**Wearable two-arm rehabilitation exoskeleton**

**Who and why**
- Stroke and injury clinics want patients to practise arm and hand movements while standing, without a fixed machine. A therapist stands behind and supervises.
- The patient wears the unit on the back. It moves both arms, from shoulder to fingers.

**What it must do**
- Six axes of movement in each arm, five moving digits in each hand.
- Shoulder abduction to 80°, flexion to 100°, elbow 10° to 105°, forearm rotation 70° each way, wrist 30° back and 70° forward, finger knuckles through 60°.
- Both hands meet in front of the chest.
- At least 25°/s at the shoulder and 40°/s at the elbow.
- Carry the limp arm: upper arm 2.0 kg, forearm 1.1 kg, hand with a small object 0.5 kg.

**Fit**
- Shoulder to elbow 235 to 280 mm, elbow to wrist 240 to 285 mm, waist 800 to 1,000 mm.
- A weak or cramped hand must go in without being forced through anything.
- Passes a 900 mm doorway with the arms hanging.

**Limits**
- At most 20 kg complete.
- Two hours on its own supply, at 25.2 V and about 110 W on average.
- Indoor clinic use, IP20.
- Takes its exercises by radio from the clinic's screen computer.

**Safety**
- The therapist can stop all drives from behind.
- An arm must not fall when power goes.
- After a stop, the therapist can free arms and hands without restarting the drives.
- To be assessed to IEC 80601-2-78.

**Volume and making**
- 50 units a year.
- We have a general small-series works for metal, plastics, textiles and electronics, with the usual outside suppliers for casting, moulding, printing, cutting, gears, springs, heat treatment and finishing.

# The design

**What hangs on the shoulder**

The worst pose is a straight, horizontal arm at its longest. I let the upper arm run from 229 to 287 mm and the forearm from 233 to 291, a little past the brief at each end. The patient's 2.0, 1.1 and 0.5 kg then act at 125, 385 and 643 mm: 9.81 × (0.25 + 0.42 + 0.32) = 9.8 N m. For the machine I budget 1.4 kg for upper arm and elbow, 1.3 for forearm and wrist and 0.4 for the hand, at about 220, 507 and 647 mm. That is another 12 N m. Flexion must hold about 22 N m, so the machine weighs more on the shoulder than the patient does. The abduction axis sits further inboard and also carries the shoulder drive, which brings it to about 27 N m at its worst angle. The elbow needs about 7 N m.

**Motors at the joints, or on the back?**

Motors on the back with pull cables would lighten the arms. But 48 N m of peak torque on a 35 mm pulley radius means 48 / 0.035 = 1.4 kN in a cable that must cross two moving shoulder axes. Its friction would change with the pose and hide the patient's own effort. I put the motors at the joints.

The doorway limits what may stand out beside the arm, so each drive must be short. A planetary train needs about three stages for 160:1. A short-cup strain wave set does it in one, in 14 mm of length. One frameless motor, 50 × 8 mm, serves all six large joints: 160:1 at hub and shoulder, 100:1 at the elbow. At 70% efficiency, 0.25 × 160 × 0.7 = 28 N m continuous. The 48 N m peak asks 48 / (160 × 0.7) = 0.43 N m, or 3.4 A. At 30°/s the motor turns at 800 rpm and needs about 10.5 V against its back-EMF and 6.8 V across its 2 ohm, which a nearly empty 21 V pack still gives. A power-off brake of 0.2 N m holds 0.2 × 160 = 32 N m at the output, so the arm stays up when power goes.

A crossed roller bearing carries each output. At the hub, flexion at its peak plus the offset weight tips it with 54 N m: 2 × 54,000 / 48 = 2.25 kN, and about 2.3 kN with the weight itself. The bearing's static rating is 5.9 kN. Two hardened 3 mm dowels take the output torque: 48,000 / 22.4 = 2.1 kN each, or 303 MPa in shear. The housings are turned in 42CrMo4, with bearing and gear seats bored in one chucking. A thin partition with a shaft seal keeps gear grease off motor, brake and encoders.

**The third shoulder axis**

Hands that meet before the chest need an upright axis as well. Another drive of about 0.9 kg on each side would take 18.1 kg to 19.9 and leave only 0.1 kg of the mass limit. This axis is set between exercises, so I make it a swivel locked by hand at 24° inward, straight, and 24° and 48° outward. Inward, a straight arm at its drawn length reaches (515 + 50) × sin 24° = 230 mm across from the swivel, which stands about 200 mm from the midline.

Three 3 mm pins at 10.3 mm radius lock it. With the arm raised sideways and flexed forward they carry about 26 N m: 26,000 / (3 × 10.3) = 840 N each, or 119 MPa. A button lifts them against 11 to 19 N. Under the arm's weight they bind, so the therapist has to support the arm first. An inductive sensor reads the off-centre rim of the swivel's eye, and the arm is driven only at a true setting.

**Back and links**

A load-bearing nylon shell would save weight, but at about 1.7 GPa it is some 120 times softer than steel, and the hubs would tilt. I use two laser-cut S355 rails, 10 × 18 mm, with a 10 mm crossbeam and a 3 mm back plate. The 54 N m that tips a hub at peak flexion also bends its rail. Counting an M5 hole as cut right through, 54,000 / (5 × 18² / 6) = 200 MPa, and S355 yields at 355. The crossbeam's mouths also stop the cranks, 1.5° past each end of abduction.

Each limb link is a milled steel channel with a slide in it, steel in the upper arm and 7075 in the forearm. One M5 knob clamps the upper arm and two M5 screws the forearm. Slot ends stop the 58 mm travel. The upper neck is 28 × 6 mm, less a 4.5 mm screw hole where it meets the head. Even 48 N m across its thin way gives 48,000 / (23.5 × 6² / 6) = 340 MPa there, and if flexion peaks at the same time it adds 48,000 / (6 × 28² / 6) = 61 MPa. At 401 MPa a neck of S355 would yield. I have the upper channel milled from tempered 42CrMo4, which yields above 600 MPa but cuts more slowly.

**A forearm that is laid in**

A closed rotation bearing of 73 mm bore would be simple, but a hand about 85 mm broad doesn't pass it, least of all a cramped one. I open the ring to a C of 216°, which leaves a gap of about 70 mm. The ring stands still on the slide, and a carrier runs round it on two rows of rollers 14 mm apart. A push of 46 N on the hand, 65 mm beyond the wrist, makes the wrist's 3 N m peak. It acts 134 mm from the rollers and tips them with 6.2 N m, or 6.2 / 0.014 = 440 N on a row. Eccentric studs take up the play. A small servo drives the ring's teeth at 8:1 and gives 0.3 × 8 = 2.4 N m.

At the wrist the patient's hand and the module ask about 0.6 N m. A second servo gives 0.9 × 2.5 = 2.25 N m through a toothed belt, which leaves the space beside the wrist free.

An actuator at both joints of every digit would mean ten a hand. Five, each with a crossed linkage that bends the second joint along with the first, save 5 × 18 = 90 g at the far end of the arm. They are self-locking, so a stopped hand would stay gripped. The finger rings are therefore open and spring off.

**Making fifty**

No mould pays for mirrored shells at 50 sets a year. Covers, boxes and digit links are PA12 printed in powder, with pivots and bush seats reamed. Most metal is turned, milled or laser-cut from stock. Straps are sewn webbing and most pads are foam. Bearings, gear sets, motors, brakes, servos, actuators, buckles and the stop button are bought.

**Power and cables**

The pack holds 25.2 × 10 = 252 Wh. With everything at its peak the robot draws 19.6 A, or 23 A at 21 V, behind a 25 A fuse. Each contact of the stop button opens its own transistor switch, and the two switches are in series.

Two buttons under the lumbar cover each open one arm's three brakes from the battery, with the motors dead. A dead pack would leave the brakes shut, so a reserve of five small cells, taped to the back plate below the battery, then feeds the buttons. Charged to four fifths it holds 18 × 0.7 × 0.8 = 10 Wh, which keeps all six brakes open, at 25 W, for 24 minutes. No exercise starts while it is under 19 V.

As the brakes open, up to 27 N m would rest on gear friction alone and a raised arm could drop. The driver boards therefore short the motor windings first. At 0.125 N m/A and 2 ohm this resists with (0.125 × 160)² / 2 = 200 N m for each rad/s, so the arm sinks at no more than 27 / 200 = 0.135 rad/s, or 8°/s.

Flat cables lie round the motor cups like clock springs, in folds beside the slides, and in a rolling lane at the forearm ring.

**Assembly and service**

Each drive is built and tested on the bench. The frame takes both batteries and the main board, then hub drives, cranks, shoulder drives and swivels, then the links outward. The wrist unit with its hand goes on complete. Back covers and harness come last. Hub and elbow caps are taped on and prise off to reach screws, and a panel in the forearm box opens onto the belt.

**Check against the brief**

- Mass: met, 18.1 kg.
- Axes and digits: met, though one arm axis is set by hand.
- Flexion −10° to 115°, elbow 5° to 120°, forearm ±80°, wrist 35° back and 80° forward: met.
- Abduction: 90° at three swivel settings, but missed at the inward one, where the controller ends it at 28° because the cap would meet the yoke. I'd ask the buyer whether 28° is enough there, as more needs a new cap and yoke.
- Knuckle bend: about 70° estimated, to be tested.
- Hands meeting: met at the inward setting. Even on the shortest arm the palm reaches (462 + 65 + 50) × sin 24° = 235 mm across, and the midline is about 200 away.
- Speed: met by the voltage sum, at 30°/s and 45°/s.
- Carrying the arm: to be tested. Flexion and elbow have margin, but abduction asks about 27 of its 28 N m, so long holds need a heat test.
- Arm lengths: met. Waist: about 700 to 1,130 mm estimated, to be tested.
- Laying the hand in: to be tested with patients, through the ring's 70 mm gap.
- Doorway: met, about 790 mm over the hands at the longest setting and 10° of abduction.
- Running time: 252 / 110 = 2.3 h, to be tested as the pack ages.
- Radio, IP20 and IEC 80601-2-78: to be tested.
- Stop from behind: met, but a stop for the wearer is missed, who can't reach the button. A second stop switch for the chin must go in series with it, as a pedal would put a standing patient on one leg. Its holder and its place before the chin have to be worked out, and patients must try it. The model that follows doesn't have this switch, which holds up its release.
- Holding without power: met at the three driven shoulder and elbow joints (32 N m of brake against 27, and 0.2 × 100 = 20 against 7 at the elbow), but missed at forearm and wrist until a test shows that they hold. Their servos have no brake. A bent hand can hang its 0.6 N m on either; whichever dead servo it turns in a test needs one, and room for it has to be found in the forearm box.
- Freeing the patient: to be tested. The release buttons work even with a dead pack, and straps and rings open without power. But the arm must then be pushed back through its gears and against its shorted motors: 5°/s at the shoulder asks 17 N m, or 35 N half a metre out, besides friction and weight.
- Cost: not costed.

design.py (build123d, millimetres) builds the pieces and their assembly, and ends with product, the parts list, where each made piece names the folder of its shop programs. Part 1 of 5:

FILE: design.py
"""Wearable two-arm rehabilitation exoskeleton: back unit, two arms of six axes, two hands of five digits."""

import math
from bisect import bisect
from collections import defaultdict
from functools import cache
from itertools import accumulate

from build123d import *


# ---- Skeleton of the right arm. Heights are those at which it is worn. In each arm frame x points outward, y forward and z up the limb.
LOWEST = 705  # height of the finger tips, which the assembly sets on the floor
HUB = (125, -102, 1424)  # abduction axis, at the drive's output face
SHOULDER = (216, -30, 1387)  # flexion axis, at the drive's output face
LEAN = 10  # abduction as drawn
SWIVEL = (-6, -50.5, 19)  # middle of the swivel in the arm frame: behind the drive and outside the deltoid shell
UPPER_ARM, FOREARM = 250, 265
ELBOW_OUT, ELBOW_BENT = 5.5, 8
WRIST_IN, CARRY = 9.5, 9  # the forearm's own axis lies inside its link and leans against it
TELESCOPE = 58  # the upper arm is set from 229 to 287, the forearm from 233 to 291
ABDUCTION, FLEXION, ELBOW_FLEXION = (-10, 80), (-10, 115), (5 - ELBOW_BENT, 120 - ELBOW_BENT)
SWIVEL_TURN, SWIVEL_SETTINGS = (-50, 26), (24, 0, -24, -48)  # the first setting turns the arm inward, so that the hands meet before the body
FOREARM_TURN, WRIST_FLEXION = 80, (-35, 80)
OVERRUN = 1.5  # each driven hinge meets a stop this far past both ends of its range

TILT = Rot(0, -LEAN, 0)
CRANK = Pos(HUB) * TILT
ARM = Pos(SHOULDER) * TILT
ELBOW = ARM * Pos(ELBOW_OUT, 0, -UPPER_ARM)
FORE = ELBOW * Rot(ELBOW_BENT, 0, 0)
IN_FORE = Pos(-WRIST_IN, 0, -FOREARM) * Rot(0, -CARRY, 0)
WRIST = FORE * IN_FORE
OUTWARD = Rot(0, 90, 0)  # z along the outward axis; angles about it run from straight down toward the front
TO_FRONT, TO_REAR, INWARD = Rot(-90, 0, 0), Rot(90, 0, 0), Rot(0, -90, 0)
SIDE_VIEW = Plane.XZ  # sketches in x and z, extruded along y
UPRIGHT = Plane(origin=(0, 0, 0), x_dir=(0, 0, 1), z_dir=(0, 1, 0))  # lofts run up z; their rows give x, then y

# ---- Holes
CLEAR = {2: 2.4, 2.5: 2.9, 3: 3.4, 4: 4.5, 5: 5.5}
PITCH = {2: 0.4, 2.5: 0.45, 3: 0.5, 4: 0.7, 5: 0.8, 8: 1.25}
INSERT_D, INSERT_L, BOSS_D = 4, 5, 8.5  # heat-set insert M3
LEAD_IN, WASHER_T = 0.3, 0.5
RING_PRESS, RING_PLAY = 0.005, 0.01  # of a ball bearing on its journal (k5) and in its pocket (H6)
PIN_PRESS, PIN_PLAY = 0.02, 0.02  # a dowel is tight in one piece and slips into the other
WRAP_PRESS, WRAP_PLAY, F7 = 0.03, 0.02, 0.025  # a wrapped bush: its outside over an H7 seat, and its bore when pressed in; its shaft is this much under size
GLUE_GAP = 0.15
CABLE_D, LIGHT_CORE, FLAT_CORE = 4, 0.6, 0.2
ARM_FLAT, HAND_FLAT = (8, 0.4), (4, 0.3)  # width and thickness of the flat cables to the elbow and to the hand
STRAIN_MODULE = (24, 8, 1.5)

# ---- Joint drives. Heights run along the axis from the output face.
FACE_Z, BEARING_Z, FLOOR_Z, CUP_Z, SPLINE_Z, MOTOR_Z, RIM_Z = 0.5, 1.8, 9.8, 11, 19, 25, 28
CUP_BOSS, CUP_WALL = 2.5, 0.5
STATOR_D, STATOR_BORE, STATOR_Z, STACK, WINDING = 50, 35, 30, 8, 4
PARTITION_D, PARTITION_T, SEAL, SEAL_Z = 51.4, 0.7, (16, 22, 3), 25.2  # they keep the grease of the gear from motor and brake
ROTOR_D, ROTOR_BORE = 33.8, 26
FLANGE_END, WALL_Z, WALL_END, BOARD_Z = 36, 42.6, 46.2, 49.8
MOTOR_CUP_D, BOARD_SEAT_D, BOARD_BOSS = 53, 41, (5.4, 0.8)
SMALL_BEARING, SHIM, END_PLAY = (6, 10, 3), (6.1, 7.2, 0.5), 0.03  # the rotor lies between shoulders at both ends: the rear shim sets the gap of the brake, the front one the end play
SHAFT_D, SHAFT_BORE, SHAFT_END, ROD_D, ROD_L = 7, 3.4, 47.5, 3, 45
WEB_Z, WEB_END, ARMATURE_END, BRAKE_GAP, ARMATURE_HUB = 29, 30.5, 33, 0.2, (7.8, 10, 34.5)  # hub: bore, diameter, end
BRAKE_D, BRAKE_PCD, WAVE_PCD = 22, 16, 12
RING_MAGNET_Z, RING_MAGNET_D = (46.5, 48), 12
PILOT_D, PILOT_H = 10, 2.5
LEAD_HOLE, LEAD_R = (5, 12), 17  # passes the plugs of motor and brake
DRIVER_D, DRIVER_T, DRIVER_PCD = 53, 1.2, 47
BUS_ANGLES, LIGHT_ANGLES, SENSOR_ANGLES, HAND_ANGLE = (60, -60), (-26, 26), (150, -150), 180  # plugs round the rim of the driver board
MOTOR_PLUG, BRAKE_PLUG = (1, 13), (1, -14)  # under it
BRIDGE_AT, HEAT_PAD = (-10, 0), (7, 9, 4)  # the pad leads the heat of the bridge into the motor cup
COVER_Z, COVER_END, PLUG_RELIEF = 54.2, 55.5, (45, 107)  # between these angles, on both sides, the lip of a cover is left out over the plugs
FOOT_ANGLES = (170, 215, 260, 305)  # screws that hold a housing, clear of the link's sweep
FORK_ANGLES = (170, 215, 305)
HUB_FOOT_ANGLES, HUB_CLOCK = (112.5, 157.5, 202.5, 247.5), 22.5
FOOT_DOWEL, HOUSING_DOWELS = (3, 8), (11.25, 123.75)  # a housing has these holes on both sides of its first screw, and two of them are used
OUTPUT_DOWEL = 18  # two of this length are tight in the flange, and take the torque from the flexspline to the link
DRIVES = {
    "Shoulder": dict(size=20, ratio=160, rated=28, peak=48, spline=70, teeth=50.8, pcd=64, bolt=3, cup_boss=32, cup_bore=16, cup_pcd=24, cup_bolt=4, bore=40, race=56, static=5.9, link_pcd=32, clock=0, dowel=3, dowel_pcd=22.4, dowel_at=0, head=21, housing=76, foot_bolt=5),
    "Elbow": dict(size=17, ratio=100, rated=16, peak=30, spline=60, teeth=43.2, pcd=55, bolt=2.5, cup_boss=27.2, cup_bore=13, cup_pcd=20.5, cup_bolt=3, bore=30, race=46, static=4.6, link_pcd=23, clock=30, dowel=4, dowel_pcd=20.5, dowel_at=90, head=17, housing=66, foot_bolt=4),
}
BIG, SMALL = DRIVES["Shoulder"], DRIVES["Elbow"]

# ---- Back frame
SPINE = [(-58, 1005), (-58, 1120), (HUB[1] - FACE_Z, 1330), (HUB[1] - FACE_Z, 1458)]  # front edge of the rails: y, z
RAIL_X, RAIL_T, RAIL_DEPTH = 45, 10, 18
BEAM_T, BEAM_HALF = 10, 38
BEAM_SCREWS, BEAM_CABLE, GROMMET = (1398, 1424, 1448), 68, (8, 14, 17, 1.2)  # grommet: bore, hole, lips and their thickness
PLATE_T, PLATE_TOP = 3, 1385
PLATE_SCREWS, SHELL_SCREWS, TOP_SCREW, LUMBAR_SCREWS = (1037, 1205, 1375), (1140, 1270), 1411, (1020, 1055)
SLOPE = math.degrees(math.atan2(SPINE[1][0] - SPINE[2][0], SPINE[2][1] - SPINE[1][1]))
BATTERY, BATTERY_Z, BATTERY_HOLES = (78, 44, 200), 1222, (50, 176)  # the screws go into the end blocks, beyond the cells
MAIN_BOARD, MAIN_BOARD_Z, MAIN_BOARD_HOLES, BOARD_T, BOARD_LIFT = (100, 64), 1364, 46, 1.6, 0.5
MAIN_BATTERY_PLUG, MAIN_STOP_PLUG, MAIN_BUS_PLUGS, MAIN_LIGHT_PLUGS, MAIN_RELEASE_PLUGS = (31, -6), (0, 26), [(16, 25), (32, 25)], [(-4.5, 16), (4.5, 16)], [(-33, -19), (-33, -26)]
BATTERY_LEAD = (MAIN_BATTERY_PLUG[0], 38)  # where it leaves the top of the pack
RESERVE, RESERVE_Z, MAIN_RESERVE_PLUG = (74, 54, 16), 1040, (33, -22)  # a small pack below the battery, which feeds the release buttons when that is dead
RELEASE_AT, RELEASE_BUTTON, RELEASE_TRAVEL = (30, -88), (12, 14, 9), 1.5  # under the lumbar cover; barrel, head and button

# ---- Back shells. Rows: z, half width, rear, front, widest line, fullness of the rear
WALL = 2.5
BACK_ROWS = [(1079, 61, -113, -54, -81, 2.6), (1117, 63, -123, -54, -86, 2.6), (1176, 66, -137, -66, -98, 2.6), (1235, 68, -154, -78, -111, 2.5), (1285, 72, -169, -89, -120, 2.4),
             (1330, 85, -178, -97, -122, 2.3), (1369, 101, -179, -96, -120, 2.2), (1400, 111, -174, -88, -113, 2.1), (1428, 116, -165, -80, -106, 2), (1457, 118, -150, -74, -100, 2)]
YOKE_ROWS = [(1457.3, 169, -150, 42, -10, 2.1), (1470, 150, -140, 38, -14, 2.1), (1485, 117, -125, 30, -22, 2.15), (1497, 83, -109, 20, -30, 2.2), (1503, 66, -99, 14, -34, 2.2)]  # parted from the back shell to fit the powder bed
LUMBAR_ROWS = [(989, 76, -124, -54, -98, 2.3), (1010, 68, -116, -54, -93, 2.3), (1040, 62, -110, -54, -86, 2.4), (1078.6, 59, -108, -54, -81, 2.5)]
NECK = [(-88, 60), (-66, -92, 55), (66, -92, 55), (88, 60)]
NECK_PAD_Z, NECK_PAD_PROUD, SCALLOP = 1496, 0.9, 45
FRAME_ARC, FRAME_YAW, FRAME_T = [(989, -116), (1105, -88), (1240, -120)], 49, 5  # the side frames' curve at x = 60
UPPER_FRAME = [(59, 1080), (95, 1130.5), (93, 1175.5, 6), (77, 1196, 40), (68, 1238), (60, 1238)]
LOWER_FRAME = [(72, 989), (75, 989), (105, 1034, 8), (95, 1129.5), (59, 1079), (57, 1040)]
UPPER_INSET = [(67, 1102, 1), (87, 1133, 3), (86, 1171, 4), (71, 1195, 1)]
LOWER_INSET = [(77, 1010, 1), (96, 1039, 4), (90, 1110, 2), (69, 1079, 2), (69, 1040, 40)]
INSET_T = 1.5
KNOB_AT, KNOB_TILT = (0, -165, 1427), 17
RING_D, COLLAR_D, COLLAR_TOP, COLLAR_H, BUTTON_D, BUTTON_H, BUTTON_TRAVEL = 61, 53, 40, 13, 35, 25, 4
PANEL_HOLE, PANEL_T = 22.3, 3  # standard 22 mm panel hole
STRIP_Z, STRIP_W = (1175, 1343), 4.5
DOOR, DOOR_Z, DOOR_MAGNETS = (64, 31), 1130, 23
NAIL_NOTCH, DOOR_KEY = (20, 3.5, 2.8), (3, 9)  # under the door's lower edge; the key's diameter and height above a magnet
YOKE_TABS = 20

# ---- Shoulder
CRANK_T, CRANK_BAR, CRANK_KNEE, CRANK_YAW, CRANK_SLOPE, SLEEVE_D = 6, (12, 14), 46, 30, 22, 21  # at its knee the bar leaves the level of the eye
EYE = tuple((CRANK.inverse() * ARM * Pos(SWIVEL)).position)
EYE_R, EYE_OFF, WEB_GAP, WEB_T = 13.8, 0.8, 14.7, 5  # the rim of the eye is off centre, so that its gap tells the setting
NOSE_AT, NOSE_R, NOSE_ANGLE = 22, 4, 135  # the stop on the crank's head
SWIVEL_BUSH, LUG_R, LUG_GAP = (12, 14, 8), 13.5, 14.2
LUG_NOSE, WEB_Y, SLOT_END, FORK_ROUND = (-8.5, -25), (-58, -42.5), -29.8, 6.5  # the lugs run out into the foot, and a web ties them on the outer side
LOCK_R, LOCK_PIN, LOCK_STROKE, LOCK_HEAD, LOCK_STEM, LOCK_BUTTON = 10.3, 3, 4.5, (3.5, 4), 5, (16, 3)  # head: radius round a pin, thickness
LOCK_PINS, LOCK_GUIDE, LOCK_SEAT, STOP_GROOVE = (16, 16, 18), 3.05, (3.1, 6.5), (3.4, 2)  # lengths; holes in the lug and in the eye; the long pin stays in the groove, whose ends stop the swivel
LOCK_SPRING, SPRING_WELL = dict(wire=0.8, outer=8, active_coils=5, free_length=18), (8.5, 8)
GAP_SENSOR = (5, 0.5, 22)  # thread, pitch and length
FOOT_T, CAP_SCREW_R, CAP_SCREW_ANGLES = 6, 47, (176, 204)
CAP_ROWS = [(-40, -118, 59, -66, 66, 3.2), (-10, -119, 62, -69, 68, 3.2), (15, -119, 62, -70, 68, 3.2), (57.5, -118, 60, -70, 66, 3.2)]
CAP_ROUND = 34
CRANK_NOTCH = (-11, 19.5, 12.3)  # its round end and radius; drawn out to clear the swivel
CAP_EDGE = [(-53, -3), (-22, -11, 120), (5, -25), (24, -19, 30), (48, -26, 40), (64, -38), (80, -38), (80, 70), (-18, 70), (-27, 51), (-41, 20, 60)]
CAP_LINE, LINE_W = [(15, 62), (34, 24), (66, -5)], 3
DELTOID_ROWS = [(-128, -90, -8.7, -38, 40, 3), (-60, -98, -8.7, -48, 50, 3), (0, -100, -8.7, -52, 54, 3), (56, -98, -8.7, -50, 52, 3)]
DELTOID_EDGE = [(-53, 12), (-52, -26, 25), (-28, -56, 60), (-18, -96, 90), (-13, -123), (0, -123), (0, 70), (-53, 70)]
DELTOID_REACH, YOKE_CLEAR = 66, 63  # the shell passes over the yoke when the arm is raised
CRANK_WINDOW = (-21, 7)  # x and z of its corner. The shell lies between the wearer and the swivel, and gives way only to the bar of the crank

# ---- Telescoping links
LINK_T, LINK_W, SLIDE_T, SLIDE_W, SLIDE_PLAY = 6, 44, 6, 32, 0.3
WALL_TOP, WALL_Y = SLIDE_T + SLIDE_PLAY, 19
KEEPER_T, KEEPER_EDGE, KEEPER_THREAD = 2, 6, 7
UPPER_LINK = dict(drive=BIG, floor=0, shorter=21, neck=14, flare=(-42, -55), end=-178, keeper=40, slide_top=-77, clamps=[(0, -166)], cover=(-68, -104), cuff=[(9, -140), (-9, -140), (0, -153)])
FORE_LINK = dict(drive=SMALL, floor=13, shorter=32, neck=12, flare=(-38, -48), end=-133, keeper=22, slide_top=-68, clamps=[(-8, -100), (8, -100)], cover=(-55, -72), cuff=[(9, -121), (-9, -121), (0, -60)])
JOGGLE = (-36, -46)  # here the forearm channel steps outward, clear of the turning arm
NECK_SCREW, UPPER_GAUGE, ELBOW_GAUGE = -212.5, -46, -204

# ---- Arm covers. Sections: z, inner edge, outer face, half width
COVER_WALL, SLEEVE_WALL, COVER_ROUND = 2, 1.5, 11
UPPER_COVER = [(-20, 6.5, 36, 27), (-188, 6.5, 37.5, 29)]
FORE_COVER, FORE_COVER_END = [(-20, 1.5, 33, 29.5), (-143, -3, 36.5, 36)], 121.5  # its end lies parallel to the top of the forearm box
UPPER_SLEEVE, FORE_SLEEVE = (-141, 6.2, 33.8, 25.4), [(-112, 0, 32.3, 30.3), (-180, 0, 34.2, 33.9)]
HOOD_R, HOOD_ANGLE = 41.5, 150  # closes the cap's front, which the arm swings through
UPPER_TONGUE = [(-34, 47, 14), (-42, 47, 12), (-57, 35.5, 4)]  # z, outer face, half width; the flat cable runs under it
ELBOW_RAMP = (43, 34, 15.5)  # its toe, its height on the drive and its half width; it leads the flat cable over the rim of the housing
UPPER_LINE, FORE_LINE = (-78, -138), (-66, -124)
KNOB_NOTCH, KEY_HOLE = (8.5, 5, 14), 4.8  # two radii and their distance
KNOB_D, KNOB_H, KNOB_SHANK = 13, 4, 8
KNOB_KEY, KNOB_KEY_DEEP = 4, 3.5  # a hexagon key gives the clamp its 2 kN
ELBOW_GUARD = (0.5, 2.7, 4.8)  # heights of its rim, its hollow and its face over the channel
GUARD_TAB, GUARD_SEAM = (-7, 14), (1.2, 0.6)  # top and half width of the tab in that face; width and depth of its seam
CUFF_R, CUFF_T, CUFF_PAD = 43, 3, 3.3
UPPER_CUFF = [(9, -78, 8), (40, -72, 14), (40, -146, 14), (16, -172, 14), (-24, -172, 8), (-24, -132, 6), (9, -132, 6)]
FORE_CUFF, FORE_CUFF_PIVOT, FORE_STRAP_Z = [(20, -34), (-12, -34, 6), (-33, -56, 24), (-24, -100, 60), (-12, -131, 5), (20, -131)], -50, -98  # it leans with the forearm's own axis

# ---- Forearm rotation and wrist, in the wrist frame
BOX_TOP, BOX_WALL, BOX_LID, BOX_FRONT = 88, 3, 1.5, 49
BOX_SECTIONS = [(-30, 58, -56), (BOX_TOP, 62, -49.5)]  # z, back of the hand, rear wall
BOX_EDGE, BOX_SEAM = [(-7, BOX_TOP), (-24, -2, 6), (-5, -27, 4), (70, -31), (70, BOX_TOP)], [(-14, -20.5), (70, -25)]
ARCH_Z = 0  # the finger drives rise into the box as the wrist extends
WINDOW, WINDOW_AT, WINDOW_LEAN, WINDOW_PAD = (54, 22), (39, 24), 8, 36
THUMB_COVER = [(-27, -34, 60.6, 113, 20), (10, -27, 61.9, 98, 23), (50, -17, 63.3, 74, 27), (BOX_TOP - 1, -9, 64.5, 53, 34)]  # z, palm side, back, tip, shoulder
THUMB_COVER_SCREWS = [(14, 40), (14, 72)]
# The open ring stands still on the forearm slide. Rollers, pinion and servo turn round it with the box and the arm
MODULE, RING_TEETH, PINION_TEETH, GEAR_Z, BACKLASH = 0.5, 176, 22, (65, 70.5), 0.06
PINION_R, PINION_ANGLE = MODULE * (RING_TEETH + PINION_TEETH) / 2, 4 * 360 / RING_TEETH
RING_R, RING_HALF, RING_Z, RING_STEM, TRACK_HALF, RING_BORE = 40.5, 108, (60, 80), 2.5, 2.8, 36.5
VEE_Z, VEE_HALF, VEE_ANGLE = 76, 4, 120
ROLLER_D, ROLLER_ROOT, ROLLER_W, ROLLER_ANGLE, ROLLER_PLAY, STUD_D = 12, 9.6, 4, 21, 0.01, 6
ECCENTRIC, ECCENTRIC_D, STUD_FLATS = 0.15, 5.5, (6, 5)  # the inner studs stand on eccentric shanks: they are turned by their flats until the rollers touch, and locked from below
VEE_SCREW = dict(d=3, shoulder=6, thread=4, head=(5, 2))  # its shoulder centres a vee roller in its stud
FOOT_SCREWS, HORN_SCREW, STOP_SCREW = (28, 38), 92, 104.5  # angles on the ring
SLIDE_FOOT = dict(half=46, wide=30.5, rib=43.5, brim=47.5, under=88.3, top=90)
LANE_R, LANE_Z, LANE_END, LID_R = 57, 81.3, 42, 44.8  # the flat cable rolls between the slide's foot and this wall
SCALE, SCALE_HALF, READ_HEAD, READ_HEAD_X = 0.8, 88, (9, 10, 11), 31.8
CARRIER_Z, CARRIER_EDGE, CARRIER_SCREWS = (52.5, 59.5), [(24, 44, 1), (35, 44, 4), (52.5, 38, 4), (57.3, 27, 4)], [(30, 40), (48, 35.5)]
TURN_SERVO, TURN_SERVO_END, TURN_SERVO_SCREWS, SERVO_SHAFT = (15, 30, 29), 7.5, (5.5, (-5.5, 18)), 4
PINION_HUB, PINION_BUSH = 9.5, (8, 10, 6)
GUSSET, GUSSET_HOLE, NECK_SLOT = [(-14, 89.4), (19, 110)], (3.5, (22.5, 104.5)), (8.3, -146, -157, 3)  # hole: diameter and place; slot: x, its ends, its width
WRIST_SERVO, WRIST_SERVO_END, WRIST_SERVO_AT, WRIST_SERVO_Y, WRIST_SERVO_HOLES, PULLEY_SHAFT = (20, 34, 39), 9, (41.5, 41.7), -35, [(-24, 26), (3, 8)], 5
BELT_PITCH, BELT_W, BELT_Y, DRIVER_TEETH, DRIVEN_TEETH, PULLEY_PCD, BELT_TAKE_UP = 3, 6, -41, 16, 40, 20, 1
JACK_AT, JACK_Z, JACK_NUT, JACK_L = (47, -26), (5.3, 10.6), (5.5, 2.4), 6  # a set screw in a ledge under the servo tensions the belt and holds it so
STOP_LUG, EAR_R = (10, 18, 15, 5.5), 22.5  # the lug on the hand's pulley: radii, half angle, height
PIVOT_Y, PIVOT_PLAY, WRIST_PIN, BUSH = (-45, 41), 1, 4, (5.5, 4, 9.5, 0.75)  # outer faces of the hand's ears; bush: diameter, length, flange
BUSH_PRESS, KNURL = 0.04, 0.03  # holes for bushes and pins are sintered small and reamed; they are drawn 0.01 under their reamed size
LINER_T, LINER_Z = 1.7, (12, 86)
HAND_BOARD, HAND_BOARD_AT, HAND_BOARD_HOLES = (39, 42), (27, 22.3, 30), (-16.5, 18)
HAND_BUS_PLUG, SERVO_PLUGS, ACTUATOR_PLUGS = (-15.5, 0), [(-8.5, -17.5), (1.5, -17.5), (-8, 17.5)], [(16.5, y) for y in (-16, -8, 0, 8, 16)]
BAND_Z, BAND_X, BAND_Y = sum(CARRIER_Z) / 2, (-27, 21.5), 34
BAND_SCREWS = [(s * 5.5, BAND_Z) for s in (-1, 1)]
BAND_CLAMP, HEAD_SINK = (34, 44, 3.3), (6.2, 1.7)  # the plate that clamps the band, and the sink of an M3 button head

# ---- Hand. A digit's origin is its knuckle pivot.
SPLINT_X, SPLINT_SLOPE, EAR_Y, HAND_PAD_T = (21, 24.5), 3, 33, 3  # the padded plate goes on from the back of the wrist, and falls toward the knuckles
SPLINT_EDGE = [(-35.5, -24, 2), (-45, -74, 6), (0, -83, 60), (45, -77, 6), (39, -24, 2)]  # it leaves the crease of the wrist free
FAN_Z, FINGERS = 127, {"little": (-9.5, 207), "ring": (-3.2, 210), "middle": (3.2, 212), "index": (9.5, 210)}  # angle and distance from where they meet
BASE_X, PIVOT_R, LINK_R = -10, 3.5, 3
ANCHOR, LEVER, COUPLER_PIVOT = (2.5, 54), (11, 2.5), (-6.5, -4)
LANES = (2, 2.3, 5.3, 5.6, 8.4)  # half widths: coupler, lugs from and to, side bars from and to
# The pivots lie above the finger's own joints, so that each ring hangs on a pin that runs in a slot of its link. Slots: from, as drawn, to
DIGITS = {"Finger": dict(joint=(-17, -57), horn=(-8.5, -59.5), arch=(13, -38), fin=(-4, -90), tip=43, slots={"proximal": (21, 25.5, 51.5), "tip": (8.5, 15, 37.5)}),  # the first ring lies beyond the web
          "Thumb": dict(joint=(-5, -32), horn=(3, -34), arch=(11, -20), fin=(0, -53), tip=29, slots={"tip": (12, 20, 23.5)})}
RINGS = {"Finger proximal": (19, 7, LANES[3] - 0.2), "Finger tip": (17, 6, LANES[1] - 0.2), "Thumb tip": (21, 6, LANES[1] - 0.2)}  # bore; diameter and half width of the head
CLIP_L, CLIP_T, CLIP_WRAP, CLIP_DROP, CLIP_SWING, TIP_BEND = 13, 2, 135, 9.5, 30, 22  # the open rings spring off the finger, which frees the hand after a stop
CLIP_LEAN = {"proximal": -18, "tip": 0}  # the finger runs at this angle to the link
SLOT_W, LINK_BRIDGE = 2.25, (6, -5.5)
BASE_SCREWS, BASE_SETTINGS = (20, 44), (0, -5, -10)  # for a longer hand, each finger is set forward in a row of holes
ACTUATOR, ACTUATOR_FROM, ACTUATOR_ROD = (15, 12, 35), 5, 4
ROD_STROKE = {"Finger": (-1.5, 7.3), "Thumb": (-1.5, 6.5)}  # swings a finger's links through 47 and 26 degrees, which bends its knuckle through 70 while the first ring's pin runs from 21 to 50; the thumb's through 42 and 43
THUMB_AT = Pos(-18, 92, -30) * Rot(0, 17, 0) * Rot(24, 0, 0) * Rot(0, 0, 90)

# ---- Harness. Paths give one face of a strap: corners with their radii.
WEBBING_T, LAP, TAIL_GAP = 1.5, 2, 0.5
STRAP_AT, STRAP_YAW, STRAP_W, STRAP_FRONT = (66, -97.5), 24, 38, 184
BUCKLE_Z, BUCKLES = 1156, {25: (31, 8, 45), 50: (57, 10, 78)}
LADDER, LOCK_BAR, BAR_R = 6, 11.5, 2.05  # a ladder lock lengthens its half, and its second bar lies this far behind the first
STRAP_TAIL, BELT_TAIL = 1300, 40  # where the free tails end. The belt takes girths of 700 to 1,130, the straps go from 45 shorter to 100 longer
ANCHOR_T, ANCHOR_SLOT, ANCHOR_END, SEWN_BACK = 4, (15.5, 20), 26, (29, 41, 60)
BELT_CLAMP = (72, 46, 3)
BELT_Z, BELT_WIDTH, BELT_HALF, BELT_FRONT, BELT_SCREWS = 1089, 50, 143, 135, (24, 14)
CHEST_Z, CHEST_W, CHEST_LAP = 1247, 30, 50  # its halves close by hook and loop
HANGER_W, BUCKLE_EYE = 24.6, (14, 5, 27)  # the socket ends this far from the buckle's middle, on a stud of this diameter, and the bar of its turning eye lies this far from it
FORE_STRAP_W, FORE_STRAP_IN, FORE_STRAP_HALF = 30, -78, 44
PAD_T, PAD_W, PAD_L, SCAPULA_Z, BEAM_PAD_HALF = 8, 70, 160, 1358, 89


# ======== Sketches and tool shapes

def polar(r, angle):
    return r * math.cos(math.radians(angle)), r * math.sin(math.radians(angle))


def circle_of(d, count, start=0):
    return [polar(d / 2, start + k * 360 / count) for k in range(count)]


def run_of(corners, closed):
    """Lines and arcs through corners (x, y) or (x, y, radius)."""
    points, turns = [Vector(c[0], c[1]) for c in corners], []
    for k, c in enumerate(corners):
        p = points[k]
        if len(c) < 3 or not c[2]:
            turns.append((p, None, p))
            continue
        a, b = (points[k - 1] - p).normalized(), (points[(k + 1) % len(points)] - p).normalized()
        half = math.radians(a.get_angle(b)) / 2
        turns.append((p + a * (c[2] / math.tan(half)), p + (a + b).normalized() * (c[2] / math.sin(half) - c[2]), p + b * (c[2] / math.tan(half))))
    edges = []
    for k, (start, middle, end) in enumerate(turns):
        if middle is not None:
            edges.append(Edge.make_three_point_arc(start, middle, end))
        ahead = turns[(k + 1) % len(turns)][0]
        if (closed or k + 1 < len(turns)) and (ahead - end).length > 1e-6:
            edges.append(Edge.make_line(end, ahead))
    return edges


def outline(corners):
    """A face on XY that looks up."""
    area = sum(a[0] * b[1] - b[0] * a[1] for a, b in zip(corners, [*corners[1:], corners[0]]))
    return Face(Wire(run_of(list(corners if area > 0 else corners[::-1]), True)))


def disc(r, at=(0, 0)):
    return Face(Wire.make_circle(r, Plane(origin=(*at, 0))))


def oblong(x0, x1, y0, y1, r=0):
    return outline([(x0, y0, r), (x1, y0, r), (x1, y1, r), (x0, y1, r)])


def wrap(*discs):
    """The taut outline round discs (x, y, r), given anticlockwise."""
    ways = [math.atan2(b[1] - a[1], b[0] - a[0]) - math.acos((a[2] - b[2]) / math.dist(a[:2], b[:2])) for a, b in zip(discs, [*discs[1:], discs[0]])]
    on = lambda d, t: Vector(d[0] + d[2] * math.cos(t), d[1] + d[2] * math.sin(t))
    edges = []
    for k, d in enumerate(discs):
        turn = (ways[k] - ways[k - 1]) % math.tau
        edges += [Edge.make_three_point_arc(on(d, ways[k - 1]), on(d, ways[k - 1] + turn / 2), on(d, ways[k])), Edge.make_line(on(d, ways[k]), on(discs[(k + 1) % len(discs)], ways[k]))]
    return Face(Wire(edges))


def sector(r0, r1, a0, a1):
    arc = lambda r: Edge.make_three_point_arc(polar(r, a0), polar(r, (a0 + a1) / 2), polar(r, a1))
    return Face(Wire([arc(r1), Edge.make_line(polar(r1, a1), polar(r0, a1)), arc(r0).reversed(), Edge.make_line(polar(r0, a0), polar(r1, a0))]))


def ribbon(path, thick):
    """The section of a strip that lies on the left of a path."""
    ways = [(Vector(b[:2]) - Vector(a[:2])).normalized() for a, b in zip(path, path[1:])]
    other = []
    for c, a, b in zip(path, [ways[0], *ways], [*ways, ways[-1]]):
        p = Vector(c[:2]) + Vector(-a.Y - b.Y, a.X + b.X) * (thick / (1 + a.dot(b)))
        other.append((p.X, p.Y, c[2] - math.copysign(thick, a.cross(b).Z)) if len(c) > 2 else (p.X, p.Y))
    return outline([*path, *other[::-1]])


def spur(teeth):
    """Involute teeth of 20 degrees, one of them on +x."""
    pitch = MODULE * teeth / 2
    base, root, tip = pitch * math.cos(math.radians(20)), pitch - 1.25 * MODULE, pitch + MODULE
    roll = lambda r: math.degrees(math.tan(t := math.acos(min(base / r, 1))) - t)
    half = lambda r: 90 / teeth - math.degrees(BACKLASH / 2 / pitch) + roll(pitch) - roll(r)
    low, edges = max(root, base), []
    for a in range(teeth):
        at = lambda r, side, k=a: polar(r, k * 360 / teeth + side * half(r))
        edges += [Edge.make_three_point_arc(at(low, s), at((low + tip) / 2, s), at(tip, s)) for s in (-1, 1)]
        edges += [Edge.make_line(at(root, s), at(low, s)) for s in (-1, 1) if low > root]
        edges += [Edge.make_line(at(tip, -1), at(tip, 1)), Edge.make_line(at(root, 1), at(root, -1, a + 1))]
    return Face(Wire(edges))


def slab(face, start, end, axis="z"):
    """A sketch drawn out along an axis. Its own x and y are x, y (along z), x, z (along y) or y, z (along x)."""
    plane, way = {"z": (Plane.XY, (0, 0, 1)), "y": (SIDE_VIEW, (0, 1, 0)), "x": (Plane.YZ, (1, 0, 0))}[axis]
    return Solid.extrude((plane * face).translate(Vector(way) * start), Vector(way) * (end - start))


def peg(d, start, end, at=(0, 0), axis="z"):
    return slab(disc(d / 2, at), start, end, axis)


def pegs(d, start, end, spots, axis="z"):
    return [peg(d, start, end, at, axis) for at in spots]


def block(x0, x1, y0, y1, z0, z1):
    return slab(oblong(x0, x1, y0, y1), z0, z1)


def tapped(d, mouth, depth, spots, axis="z"):
    """Blind threads: the tap drill runs on for four pitches."""
    return pegs(d, mouth, mouth + depth, spots, axis) + pegs(d - PITCH[d], mouth, mouth + depth + math.copysign(4 * PITCH[d], depth), spots, axis)


def cut(*tools):
    for tool in tools:
        add(tool, mode=Mode.SUBTRACT)


def turned(profile):
    """A half section of corners (radius, z), for revolve."""
    return SIDE_VIEW * outline(profile)


def tube(bore, d, z0, z1):
    return [(bore / 2, z0), (d / 2, z0), (d / 2, z1), (bore / 2, z1)]


def left_hand(part):
    with BuildPart() as left:
        add(mirror(part, Plane.XZ, mode=Mode.PRIVATE))
    return left.part


# ======== Sculpted bodies

def cross_section(x, y0, y1, z0, z1, above, below, mid):
    """The outline across X at x: y0 to y1 wide at height mid, z0 to z1 high. Fullness 2 is an ellipse, 6 nearly square."""
    y, half, edges = (y0 + y1) / 2, (y1 - y0) / 2, []
    for high, power in ((z1 - mid, above), (z0 - mid, below)):
        turns = [k * math.pi / 200 for k in range(201)]
        fine = [(y + half * math.copysign(abs(math.cos(t)) ** (2 / power), math.cos(t)), mid + high * (abs(math.sin(t)) ** (2 / power) if 0 < k < 200 else 0)) for k, t in enumerate(turns)]
        run = [0, *accumulate(math.dist(a, b) for a, b in zip(fine, fine[1:]))]
        spots = [(bisect(run, s := run[-1] * k / 12) - 1, s) for k in range(1, 12)]
        points = [fine[0], *([p + (q - p) * (s - run[i]) / (run[i + 1] - run[i]) for p, q in zip(fine[i], fine[i + 1])] for i, s in spots), fine[-1]]
        ways = [Vector(0, 0, math.copysign(run[-1] / 12, way * high)) for way in (1, -1)]
        edges.append(Edge.make_spline([Vector(x, *p) for p in points], ways, parameters=list(range(13)), scale=False))
    return Wire(edges)


def even(rows, count):
    """Rows at even steps, on curves that pass through the given ones and never overshoot them."""
    steps = [math.hypot(b[0] - a[0], max(abs(v - u) for u, v in zip(a[1:5], b[1:5]))) for a, b in zip(rows, rows[1:])]
    rates = [[(v - u) / h for u, v in zip(a, b)] for a, b, h in zip(rows, rows[1:], steps)]
    slopes = [rates[0], *([2 * p * q / (p + q) if p * q > 0 else 0 for p, q in zip(a, b)] for a, b in zip(rates, rates[1:])), rates[-1]]
    out = []
    for i in range(count):
        s, k = i * sum(steps) / (count - 1), 0
        while k < len(steps) - 1 and s > steps[k]:
            s, k = s - steps[k], k + 1
        t, h = s / steps[k], steps[k]
        out.append([(1 + 2 * t) * (1 - t) ** 2 * a + t * (1 - t) ** 2 * h * p + t * t * (3 - 2 * t) * b + t * t * (t - 1) * h * q for a, b, p, q in zip(rows[k], rows[k + 1], slopes[k], slopes[k + 1])])
    return out


def body(rows, wall=0.0, crown=0, count=16):
    """A smooth upright solid through rows (z, x0, x1, y0, y1, fullness in front, behind, widest line).
    With wall: the room inside, which runs past the open ends. With crown: the top is closed, with that edge radius."""
    if wall:
        near = lambda k: (rows[max(k - 1, 0)], rows[min(k + 1, len(rows) - 1)])
        steep = lambda k, i: math.hypot(1, (near(k)[1][i] - near(k)[0][i]) / (near(k)[1][0] - near(k)[0][0]))
        rows = [[r[0], *(r[i] + wall * steep(k, i) * (1 if i % 2 else -1) for i in range(1, 5)), *r[5:]] for k, r in enumerate(rows)]
        rows[0][0] -= 0.2
        rows[-1][0] += -wall if crown else 0.2
    if crown:
        top, r = rows[-1], crown - wall
        ins = [(r - dx, r - dz) for dx, dz in (polar(r, a) for a in range(0, 85, 12))]
        rows = [*rows[:-1], *([top[0] - down, top[1] + side, top[2] - side, top[3] + side, top[4] - side, *top[5:]] for side, down in ins)]
    return Solid.make_loft([UPRIGHT * cross_section(*r) for r in even(rows, count)])


def trunk(rows):
    return [(z, -half, half, rear, front, 2.6, full, mid) for z, half, rear, front, mid, full in rows]


def limb(rows):
    return [(*r, r[5], (r[3] + r[4]) / 2) for r in rows]


@cache
def back_body(wall=0.0):
    return body(trunk(BACK_ROWS), wall, count=20)


@cache
def yoke_body(wall=0.0):
    return body(trunk(YOKE_ROWS), wall, count=8)


@cache
def lumbar_body(wall=0.0):
    return body(trunk(LUMBAR_ROWS), wall, count=8)


@cache
def cap_body(wall=0.0):
    return body(limb(CAP_ROWS), wall, CAP_ROUND, 18)


@cache
def deltoid_body(wall=0.0):
    return body(limb(DELTOID_ROWS), wall, 24, 22)


def ruled(*faces):
    return Solid.make_loft([f.outer_wire() for f in faces], ruled=True)


def hood_section(z, inner, outer, half, wall=0.0):
    """Across an arm cover, which is open toward the arm."""
    r = COVER_ROUND - wall
    return Pos(0, 0, z) * outline([(inner - bool(wall), wall - half), (outer - wall, wall - half, r), (outer - wall, half - wall, r), (inner - bool(wall), half - wall)])


def hood(sections, wall=0.0):
    (top, *a), (bottom, *b) = sections
    return ruled(hood_section(top + 0.1 * bool(wall), *a, wall), hood_section(bottom - 0.1 * bool(wall), *b, wall))


def box_body(wall=0.0):
    """The forearm box, open on the side of the palm."""
    return ruled(*(Pos(0, 0, z) * outline([(-40 - wall, rear + wall), (back - wall, rear + wall, 14 - wall), (back - wall, BOX_FRONT - wall, 22 - wall), (-40 - wall, BOX_FRONT - wall)]) for z, back, rear in BOX_SECTIONS))


def flare_body(wall=0.0):
    """The white cover that flares out over the thumb's drive."""
    rings = []
    for z, palm, back, tip, shoulder in THUMB_COVER:
        side, reach = BOX_FRONT + 3 + (tip - BOX_FRONT) * 0.3, tip - wall * 1.15
        corners = [(palm + wall, -wall), (back - wall, -wall), (back - wall, side - wall, 23 - wall), (shoulder - wall / 2, reach, 14 - wall), (palm + wall, reach, 16 - wall)]
        rings.append((Pos(0, 0, z + (0.1 if z > 0 else -0.1) * bool(wall)) * outline(corners)).outer_wire())
    return Solid.make_loft(rings)


# ======== Back unit

def on_spine(z):
    """A frame on the rails' front edge at that height: z into the back unit, x to the right, y up."""
    (y0, z0), (y1, z1) = next(pair for pair in zip(SPINE, SPINE[1:]) if z <= pair[1][1])
    return Pos(0, y0 + (y1 - y0) * (z - z0) / (z1 - z0), z) * Rot(90 + SLOPE * (y0 != y1), 0, 0)


RAIL_SPOTS = [(-RAIL_X, 0), (RAIL_X, 0)]
MAIN_BOARD_SCREWS = (MAIN_BOARD_Z - MAIN_BOARD_HOLES / 2, MAIN_BOARD_Z + MAIN_BOARD_HOLES / 2)
MAIN_BOARD_FRAME = on_spine(MAIN_BOARD_Z) * Pos(0, 0, RAIL_DEPTH + BOARD_LIFT)
RAIL_FLAT = Plane.YZ.location.inverse()  # a rail lies flat on the laser
KNOB = Pos(KNOB_AT) * Rot(90 - KNOB_TILT, 0, 0)
BEAM_WINDOW = oblong(-30, 30, HUB[2] - 20, HUB[2] + 14, 8)
GROMMET_SPOTS = [(s * BEAM_CABLE, HUB[2]) for s in (-1, 1)]
YOKE_SCREWS = [(x, HUB[2] + 27) for x in (-YOKE_TABS, YOKE_TABS)]
BELT_SPOTS = [(s * BELT_SCREWS[0], BELT_Z + t * BELT_SCREWS[1]) for s in (-1, 1) for t in (-1, 1)]
BATTERY_SPOTS = [(s * BATTERY_HOLES[0] / 2, t * BATTERY_HOLES[1] / 2) for s in (-1, 1) for t in (-1, 1)]
RAIL_HOLES = [(on_spine(z), 4, 10) for z in PLATE_SCREWS] + [(on_spine(z), 5, 11) for z in BEAM_SCREWS] + [(on_spine(z) * Pos(0, 0, RAIL_DEPTH) * Rot(180, 0, 0), 3, 8) for z in MAIN_BOARD_SCREWS]


def rail_outline():
    return ribbon([SPINE[0], (*SPINE[1], 60), (*SPINE[2], 6), SPINE[3]], RAIL_DEPTH)


@cache
def make_spine_rail():
    with BuildPart() as rail:
        add(slab(rail_outline(), -RAIL_T / 2, RAIL_T / 2))
        cut([RAIL_FLAT * on_spine(z) * peg(CLEAR[3], -1, RAIL_DEPTH + 1) for z in (*LUMBAR_SCREWS, *SHELL_SCREWS, TOP_SCREW)])
        cut([RAIL_FLAT * at * hole for at, d, depth in RAIL_HOLES for hole in tapped(d, 0, depth, [(0, 0)])])
    return rail.part


def crank_head(angle):
    """The head of a crank, with its nose at that angle."""
    return wrap((0, 0, BIG["head"]), (*polar(NOSE_AT, angle), NOSE_R))


def beam_outline():
    """The flanks of each mouth stop the nose of a crank."""
    reach, ends = HUB[0] - 1, [NOSE_ANGLE + LEAN + end + way * OVERRUN for end, way in zip(ABDUCTION, (-1, 1))]
    mouth = Pos(HUB[0], HUB[2]) * (disc(BIG["head"] + 1.6) + sector(1, NOSE_AT + NOSE_R + 0.3, *ends) + [crank_head(a) for a in ends] + outline([(0, 0), (0, BIG["head"] + 4.2), polar(BIG["head"] + 1.5, 112)])).face()
    face = oblong(-reach, reach, HUB[2] - BEAM_HALF, HUB[2] + BEAM_HALF, 2) - BEAM_WINDOW - both_sides(mouth)
    return (face - [disc(GROMMET[1] / 2, at) for at in GROMMET_SPOTS]).face()


@cache
def make_grommet():
    bore, hole, lips, thick = GROMMET
    with BuildPart() as grommet:
        revolve(turned([(bore / 2, -thick, 1), (lips / 2, -thick), (lips / 2, 0), (hole / 2, 0), (hole / 2, BEAM_T), (lips / 2, BEAM_T), (lips / 2, BEAM_T + thick), (bore / 2, BEAM_T + thick, 1)]), Axis.Z)
    return grommet.part


BEAM_TOP, STRAP_THREAD = HUB[2] + BEAM_HALF, 11
BEAM_HOLES = [(s * RAIL_X, z) for s in (-1, 1) for z in BEAM_SCREWS]
HUB_HOLES = [(s * (HUB[0] + x), HUB[2] + z) for s in (-1, 1) for x, z in (polar(BIG["pcd"] / 2, a) for a in HUB_FOOT_ANGLES)]
HUB_DOWELS = (HOUSING_DOWELS[1], -HOUSING_DOWELS[1])
BEAM_DOWELS = [(s * (HUB[0] + x), HUB[2] + z) for s in (-1, 1) for x, z in (polar(BIG["pcd"] / 2, HUB_CLOCK + a) for a in HUB_DOWELS)]
BEAM_DRILLED = [(CLEAR[5], BEAM_HOLES + HUB_HOLES), (CLEAR[3], YOKE_SCREWS + [(x, TOP_SCREW) for x, _ in RAIL_SPOTS])]


@cache
def make_crossbeam():
    with BuildPart() as beam:
        extrude(beam_outline(), BEAM_T, dir=(0, 0, 1))
        cut(*(pegs(d, 0, BEAM_T, spots) for d, spots in BEAM_DRILLED), pegs(FOOT_DOWEL[0] + PIN_PLAY, 0, BEAM_T, BEAM_DOWELS))
        cut(tapped(5, BEAM_TOP, -STRAP_THREAD, [(s * STRAP_AT[0], BEAM_T / 2) for s in (-1, 1)], "y"))
    return beam.part


PLATE_HALF = RAIL_X + RAIL_T / 2 + 1
PLATE_PATH = [(SPINE[3][0], PLATE_TOP), (*SPINE[2], 6), (*SPINE[1], 6), SPINE[0]]
PLATE_HOLES = ([(z, x, CLEAR[4]) for z in PLATE_SCREWS for x, _ in RAIL_SPOTS] + [(z, x, CLEAR[3]) for z in SHELL_SCREWS + LUMBAR_SCREWS for x, _ in RAIL_SPOTS]
               + [(z, x, 5.4) for x, z in BELT_SPOTS] + [(BATTERY_Z + up * math.cos(math.radians(SLOPE)), x, CLEAR[4]) for x, up in BATTERY_SPOTS])  # height, x, diameter


@cache
def make_back_plate():
    with BuildPart() as plate:
        add(slab(ribbon(PLATE_PATH, PLATE_T), -PLATE_HALF, PLATE_HALF, "x"))
        cut([on_spine(z) * peg(d, -PLATE_T - 1, 1, (x, 0)) for z, x, d in PLATE_HOLES])
    return plate.part


@cache
def make_battery():
    with BuildPart() as pack:
        add(slab(oblong(-BATTERY[0] / 2, BATTERY[0] / 2, 0, BATTERY[1], 6), -BATTERY[2] / 2, BATTERY[2] / 2, "y"))
        cut(pegs(4, 0, 8, BATTERY_SPOTS))
        cut(peg(8, BATTERY[1] - 10, BATTERY[1], (-8, -82)), block(2, 14, -86, -78, BATTERY[1] - 3, BATTERY[1]))  # charging socket and main switch
        add(peg(8, BATTERY[2] / 2, BATTERY[2] / 2 + 3, BATTERY_LEAD, "y"))  # the sleeve of its lead
    return pack.part


@cache
def make_reserve_battery():
    wide, high, deep = RESERVE
    with BuildPart() as pack:
        extrude(oblong(-wide / 2, wide / 2, -high / 2, high / 2, 3), deep)
    return pack.part


def frame_drum(depth):
    """All that lies outside the side frames' hollow curve, sunk by depth."""
    across = math.cos(math.radians(FRAME_YAW))
    curve = Edge.make_three_point_arc(*((y * across, z) for z, y in FRAME_ARC))
    c = curve.arc_center
    return Pos(60, 0, 0) * Rot(0, 0, FRAME_YAW) * peg(2 * (curve.radius + depth), -200, 100, (c.X, c.Y), "x")


def frame_plate(corners, start, end):
    return slab(outline(corners), -135, -20, "y") & frame_drum(end) - frame_drum(start)


def both_sides(shape):
    return [shape, shape.mirror(Plane.YZ)]


def shrunk(corners, by):
    return outline(corners).outer_wire().offset_2d(-by)


def shell_posts(heights, reach):
    return [on_spine(z) * post for z in heights for post in pegs(BOSS_D, RAIL_DEPTH, reach, RAIL_SPOTS)]


def shell_post_holes(heights):
    return [on_spine(z) * hole for z in heights for hole in pegs(INSERT_D, RAIL_DEPTH, RAIL_DEPTH + INSERT_L + 3, RAIL_SPOTS)]


def frame_way():
    """The room through which a shell slides over the rails."""
    return slab(outline([(0, 980), (0, 1470), *[(y - RAIL_DEPTH + 1, z) for y, z in SPINE[:0:-1]], (SPINE[0][0] - RAIL_DEPTH + 1, 980)]), -PLATE_HALF - 0.7, PLATE_HALF + 0.7, "x")

def strip_shape(grow):
    r = STRIP_W / 2 + grow
    return slab(wrap((0, STRIP_Z[0], r), (0, STRIP_Z[1], r)), -200, -125, "y")


def door_shape(grow, front=-105):
    return slab(oblong(-DOOR[0] / 2 - grow, DOOR[0] / 2 + grow, DOOR_Z - DOOR[1] / 2 - grow, DOOR_Z + DOOR[1] / 2 + grow, 7 + grow), -150, front, "y")


DOOR_SEAT = -119
DOOR_SPOTS, DOOR_KEY_AT, DOOR_FOOT = [(-DOOR_MAGNETS, DOOR_Z), (DOOR_MAGNETS, DOOR_Z)], (DOOR_MAGNETS, DOOR_Z + DOOR_KEY[1]), DOOR_Z - DOOR[1] / 2
HUB_CABLE = (-141, HUB[2] - 14)  # y and z at which a cable crosses into each hub


@cache
def make_back_shell():
    with BuildPart() as shell:
        add(back_body())
        cut(back_body(WALL))
        add([post & back_body(WALL / 2) for post in shell_posts((*SHELL_SCREWS, TOP_SCREW), 90)])
        add(both_sides(frame_plate(UPPER_FRAME, 0, FRAME_T) - back_body(WALL / 2)))
        cut(both_sides(frame_plate(UPPER_INSET, -1, INSET_T)))
        add([peg(2 * SCALLOP + 4, -180, -103.5, (s * HUB[0], HUB[2]), "y") & back_body(WALL / 2) & block(-100, 100, -200, 0, 1300, BACK_ROWS[-1][0]) for s in (-1, 1)])
        cut(pegs(2 * SCALLOP, -200, 0, [(s * HUB[0], HUB[2]) for s in (-1, 1)], "y"), block(-130, 130, -103.5, 0, PLATE_TOP - 2, 1470), frame_way())
        cut([block(s * 97, s * 130, -200, 0, HUB[2], 1470) for s in (-1, 1)])
        cut(both_sides(slab(oblong(HUB_CABLE[0] - 4, -100, HUB_CABLE[1] - 4, HUB_CABLE[1] + 4, 3), RAIL_X + 10, 90, "x")))  # cable ways to the hubs
        add(KNOB * peg(RING_D + 2, -8, -1))
        cut(KNOB * peg(RING_D + 2 * GLUE_GAP, -5, 20), KNOB * peg(PANEL_HOLE + 14, -20, 0), KNOB * peg(2.5, -20, 0, (0, -COLLAR_D / 2 - 2)))
        cut(strip_shape(GLUE_GAP), shell_post_holes((*SHELL_SCREWS, TOP_SCREW)))
        add([boss & back_body(WALL / 2) for boss in (door_shape(2, DOOR_SEAT + 3.5), block(-NAIL_NOTCH[0] / 2 - 2, NAIL_NOTCH[0] / 2 + 2, -150, DOOR_SEAT + 3.5, DOOR_FOOT - 5, DOOR_FOOT))])
        cut(slab(outline([(DOOR_SEAT, DOOR_FOOT), (DOOR_SEAT - 5, DOOR_FOOT), (DOOR_SEAT - 5, DOOR_FOOT - 5)]), -NAIL_NOTCH[0] / 2, NAIL_NOTCH[0] / 2, "x"), peg(DOOR_KEY[0] + 0.8, DOOR_SEAT, DOOR_SEAT + 5, DOOR_KEY_AT, "y"))
        cut(door_shape(0.4, DOOR_SEAT), slab(oblong(-17, 17, DOOR_Z - 11, DOOR_Z + 11, 3), -130, -100, "y"), pegs(6.1, DOOR_SEAT, DOOR_SEAT + 2, DOOR_SPOTS, "y"))
    return shell.part


@cache
def make_lumbar_cover():
    low = LUMBAR_ROWS[0][0]
    with BuildPart() as cover:
        add(lumbar_body())
        cut(lumbar_body(WALL) & block(-100, 100, -140, 0, low + WALL, 1100))
        add([post & lumbar_body(WALL / 2) for post in shell_posts(LUMBAR_SCREWS, 70)])
        add(both_sides(frame_plate(LOWER_FRAME, 0, FRAME_T) - lumbar_body(WALL / 2) - back_body(-0.4)))
        cut(both_sides(frame_plate(LOWER_INSET, -1, INSET_T)), frame_way() & block(-100, 100, -140, 0, SPINE[0][1] - 1, 1100), shell_post_holes(LUMBAR_SCREWS))
        cut(pegs(RELEASE_BUTTON[0] + 0.3, low, low + WALL + 1, [(s * RELEASE_AT[0], RELEASE_AT[1]) for s in (-1, 1)]))
    return cover.part


def inset(corners):
    with BuildPart() as panel:
        add(slab(Face(shrunk(corners, 0.3)), -135, -20, "y") & frame_drum(INSET_T - 0.08) - frame_drum(0.2))
    return panel.part


@cache
def make_upper_inset():
    return inset(UPPER_INSET)


@cache
def make_lower_inset():
    return inset(LOWER_INSET)


def neck_pad_zone(grow):
    return block(-110, 110, -120, -40 + grow, NECK_PAD_Z - grow, 1510)


@cache
def make_yoke():
    face = HUB[1] - FACE_Z
    with BuildPart() as yoke:
        add(yoke_body())
        cut(yoke_body(3.5))
        add([block(x - 6, x + 6, face - 9, face, z - 6, 1500) & (yoke_body(1.5) + block(-50, 50, -120, -90, 1440, 1470)) for x, z in YOKE_SCREWS])
        cut(slab(outline(NECK), 1450, 1510), neck_pad_zone(0), pegs(INSERT_D, face, face - INSERT_L - 2, YOKE_SCREWS, "y"))
        cut(pegs(2 * SCALLOP - 5, -200, face + BEAM_T + 3, [(s * HUB[0], HUB[2]) for s in (-1, 1)], "y"))
    return yoke.part


@cache
def make_neck_pad():
    with BuildPart() as pad:
        add(yoke_body(-NECK_PAD_PROUD) & neck_pad_zone(-0.08) & slab((yoke_body() & Plane.XY.offset(NECK_PAD_Z)).face().moved(Pos(0, 0, -NECK_PAD_Z)), NECK_PAD_Z, 1510))
        cut(slab(outline(NECK), 1450, 1510), yoke_body(3.5))
    return pad.part


@cache
def make_back_light_strip():
    with BuildPart() as guide:
        add(strip_shape(0.07) & back_body(-0.5))
        cut(back_body(WALL + 0.5))
    return guide.part


@cache
def make_charging_door():
    with BuildPart() as door:
        add(door_shape(0, DOOR_SEAT) & back_body(-1.5))
        add(peg(DOOR_KEY[0], DOOR_SEAT, DOOR_SEAT + 3, DOOR_KEY_AT, "y"))
        cut(pegs(6.1, DOOR_SEAT, DOOR_SEAT - 2, DOOR_SPOTS, "y"), block(-NAIL_NOTCH[0] / 2, NAIL_NOTCH[0] / 2, DOOR_SEAT - NAIL_NOTCH[2], DOOR_SEAT, DOOR_FOOT, DOOR_FOOT + NAIL_NOTCH[1]))
    return door.part


@cache
def make_light_ring():
    with BuildPart() as ring:
        revolve(turned([(COLLAR_D / 2 + 0.1, -5), (RING_D / 2, -5), (RING_D / 2, 2.5, 1.5), (COLLAR_D / 2 + 0.1, 2.5, 1.5)]), Axis.Z)
    return ring.part


@cache
def make_knob_collar():
    well = BUTTON_D / 2 + 0.6
    with BuildPart() as collar:
        revolve(turned([(PANEL_HOLE / 2, -5), (COLLAR_D / 2, -5), (COLLAR_D / 2, 3, 3), (COLLAR_TOP / 2, COLLAR_H, 0.8), (well, COLLAR_H), (well, PANEL_T - 5), (PANEL_HOLE / 2, PANEL_T - 5)]), Axis.Z)
    return collar.part


@cache
def make_stop_button_body():
    with BuildPart() as switch:
        revolve(turned([(0, -30), (10.5, -30), (10.5, -12), (11, -12), (11, 0), (14.5, 0), (14.5, 8), (6.05, 8), (6.05, 0), (0, 0)]), Axis.Z)
    return switch.part


@cache
def make_stop_button_head():
    top = BUTTON_H + 5 - PANEL_T
    with BuildPart() as head:
        revolve(turned([(0, BUTTON_TRAVEL), (6, BUTTON_TRAVEL), (6, 8 + BUTTON_TRAVEL), (BUTTON_D / 2, 8 + BUTTON_TRAVEL), (BUTTON_D / 2 - 0.8, top, 3), (0, top)]), Axis.Z)
    return head.part


@cache
def make_stop_button_nut():
    with BuildPart() as nut:
        revolve(turned(tube(22, 29, -6, 0)), Axis.Z)
    return nut.part


@cache
def make_release_body():
    barrel, head, button = (d / 2 for d in RELEASE_BUTTON)
    with BuildPart() as switch:
        revolve(turned([(0, -18), (barrel - 1, -18), (barrel - 1, -12), (barrel, -12), (barrel, 0), (head, 0), (head, 0.7), (head - 0.8, 1.5), (button + 0.04, 1.5), (button + 0.04, -1 - RELEASE_TRAVEL), (0, -1 - RELEASE_TRAVEL)]), Axis.Z)
        add([block(x - 0.25, x + 0.25, -1.1, 1.1, -23, -18) for x in (-2.5, 2.5)])
    return switch.part


@cache
def make_main_board():
    with BuildPart() as board:
        extrude(oblong(-MAIN_BOARD[0] / 2, MAIN_BOARD[0] / 2, -MAIN_BOARD[1] / 2, MAIN_BOARD[1] / 2, 3), BOARD_T)
        with GridLocations(2 * RAIL_X, MAIN_BOARD_HOLES, 2, 2):
            Hole(1.6)
    return board.part


# ======== Harness

STRAP_FRAME = Pos(*STRAP_AT, 0) * Rot(0, 0, 90 - STRAP_YAW) * Rot(90, 0, 0)  # x runs forward, y up


def bar_at(width, ladder=False):
    """Distance from a buckle's middle to the middle of the bar that a strap goes round."""
    return BUCKLES[width][2] / 2 - 2 + (LADDER - LOCK_BAR) * ladder


def hook(x, y, way, side, back=12):
    """Corners that take a strap round a bar at (x, y), and back; it arrives along way, with the bar to its right (side 1)."""
    a, n = Vector(way), Vector(-way[1], way[0]) * side
    r = BAR_R + WEBBING_T * (side < 0)
    spots = [Vector(x, y) + a * s + n * t for s, t in ((r, r), (r, -r), (-back, -r))]
    return [(p.X, p.Y, r - 0.01) for p in spots[:2]] + [(spots[2].X, spots[2].Y)]


def ladder_lock(x, y, way, side):
    """The same, but the tail is led back onto the strap, which presses it against the second bar."""
    *turn, top = hook(x, y, way, side, 2.6)
    down = Vector(top) - Vector(way) * (LOCK_BAR - 5.3) + Vector(-way[1], way[0]) * side * (2 * BAR_R - TAIL_GAP)
    return [*turn, (*top, 3.5), (down.X, down.Y, 3.5)]


ANCHOR_TOP, BUCKLE_X, BELT_BUCKLE_Y = BEAM_TOP + ANCHOR_T / 2 + BAR_R, STRAP_FRONT + WEBBING_T + BAR_R, BELT_FRONT + BAR_R
SHOULDER_PATH = [(SEWN_BACK[2], ANCHOR_TOP - 0.1), (SEWN_BACK[1], ANCHOR_TOP - 0.1, 15), (SEWN_BACK[0], ANCHOR_TOP - 2 * BAR_R, 15), *hook(ANCHOR_SLOT[1], ANCHOR_TOP - BAR_R, (-1, 0), 1)[:2],
                 (92, ANCHOR_TOP, 70), (STRAP_FRONT, 1362, 130), *ladder_lock(BUCKLE_X, BUCKLE_Z + bar_at(25, True), (0, -1), -1), (STRAP_FRONT + 2 * WEBBING_T + TAIL_GAP, STRAP_TAIL)]
TAPER = (CHEST_Z + CHEST_W / 2, CHEST_Z - CHEST_W / 2, 24.6)  # the strap is folded in to the width of its buckle
BELT_BACK, OVER_HANGER = SPINE[0][0] + PLATE_T, BELT_HALF + WEBBING_T + 0.2
HALF_BELT = [(58, BELT_BACK, 40), (BELT_HALF, 2, 70), (BELT_HALF, BELT_FRONT, 50), *ladder_lock(bar_at(50, True), BELT_BUCKLE_Y, (-1, 0), 1), (OVER_HANGER, BELT_FRONT + TAIL_GAP, 50), (OVER_HANGER, BELT_TAIL)]
BELT_PATH = [*((-x, *rest) for x, *rest in HALF_BELT[::-1]), *HALF_BELT]
CHEST_END, CHEST_KNEE, FLAP_KNEE = (tuple((STRAP_FRAME * Pos(STRAP_FRONT - WEBBING_T, 0, z)).position)[:2] for z in (TAPER[2] / 2, -55, -55 - (WEBBING_T + 0.1) / math.sin(math.radians(STRAP_YAW))))
CHEST_PATH = [(-CHEST_LAP, CHEST_KNEE[1]), (*CHEST_KNEE, 150), CHEST_END]
FLAP_PATH = [(-CHEST_END[0], CHEST_END[1]), (-FLAP_KNEE[0], FLAP_KNEE[1], 150), (CHEST_LAP, FLAP_KNEE[1])]
STRAP_BUCKLE = STRAP_FRAME * Pos(BUCKLE_X, BUCKLE_Z, 0) * Rot(0, 0, -90) * TO_REAR
HANGER_FRAME = Pos(BELT_HALF - WEBBING_T / 2, STRAP_BUCKLE.position.Y, 0) * TO_REAR
HANGER_LEG = [(WEBBING_T / 2, BELT_Z - BELT_WIDTH / 2 + 1), (WEBBING_T / 2, BELT_Z + BELT_WIDTH / 2 + 2, 10), (BAR_R, BUCKLE_Z - BUCKLE_EYE[2] - 5, 10), (BAR_R, BUCKLE_Z - BUCKLE_EYE[2] + BAR_R, BAR_R - 0.01)]
HANGER_PATH = [*((-x, *rest) for x, *rest in HANGER_LEG), *HANGER_LEG[::-1]]
BELT_HOLES = [(x, z - BELT_Z) for x, z in BELT_SPOTS]
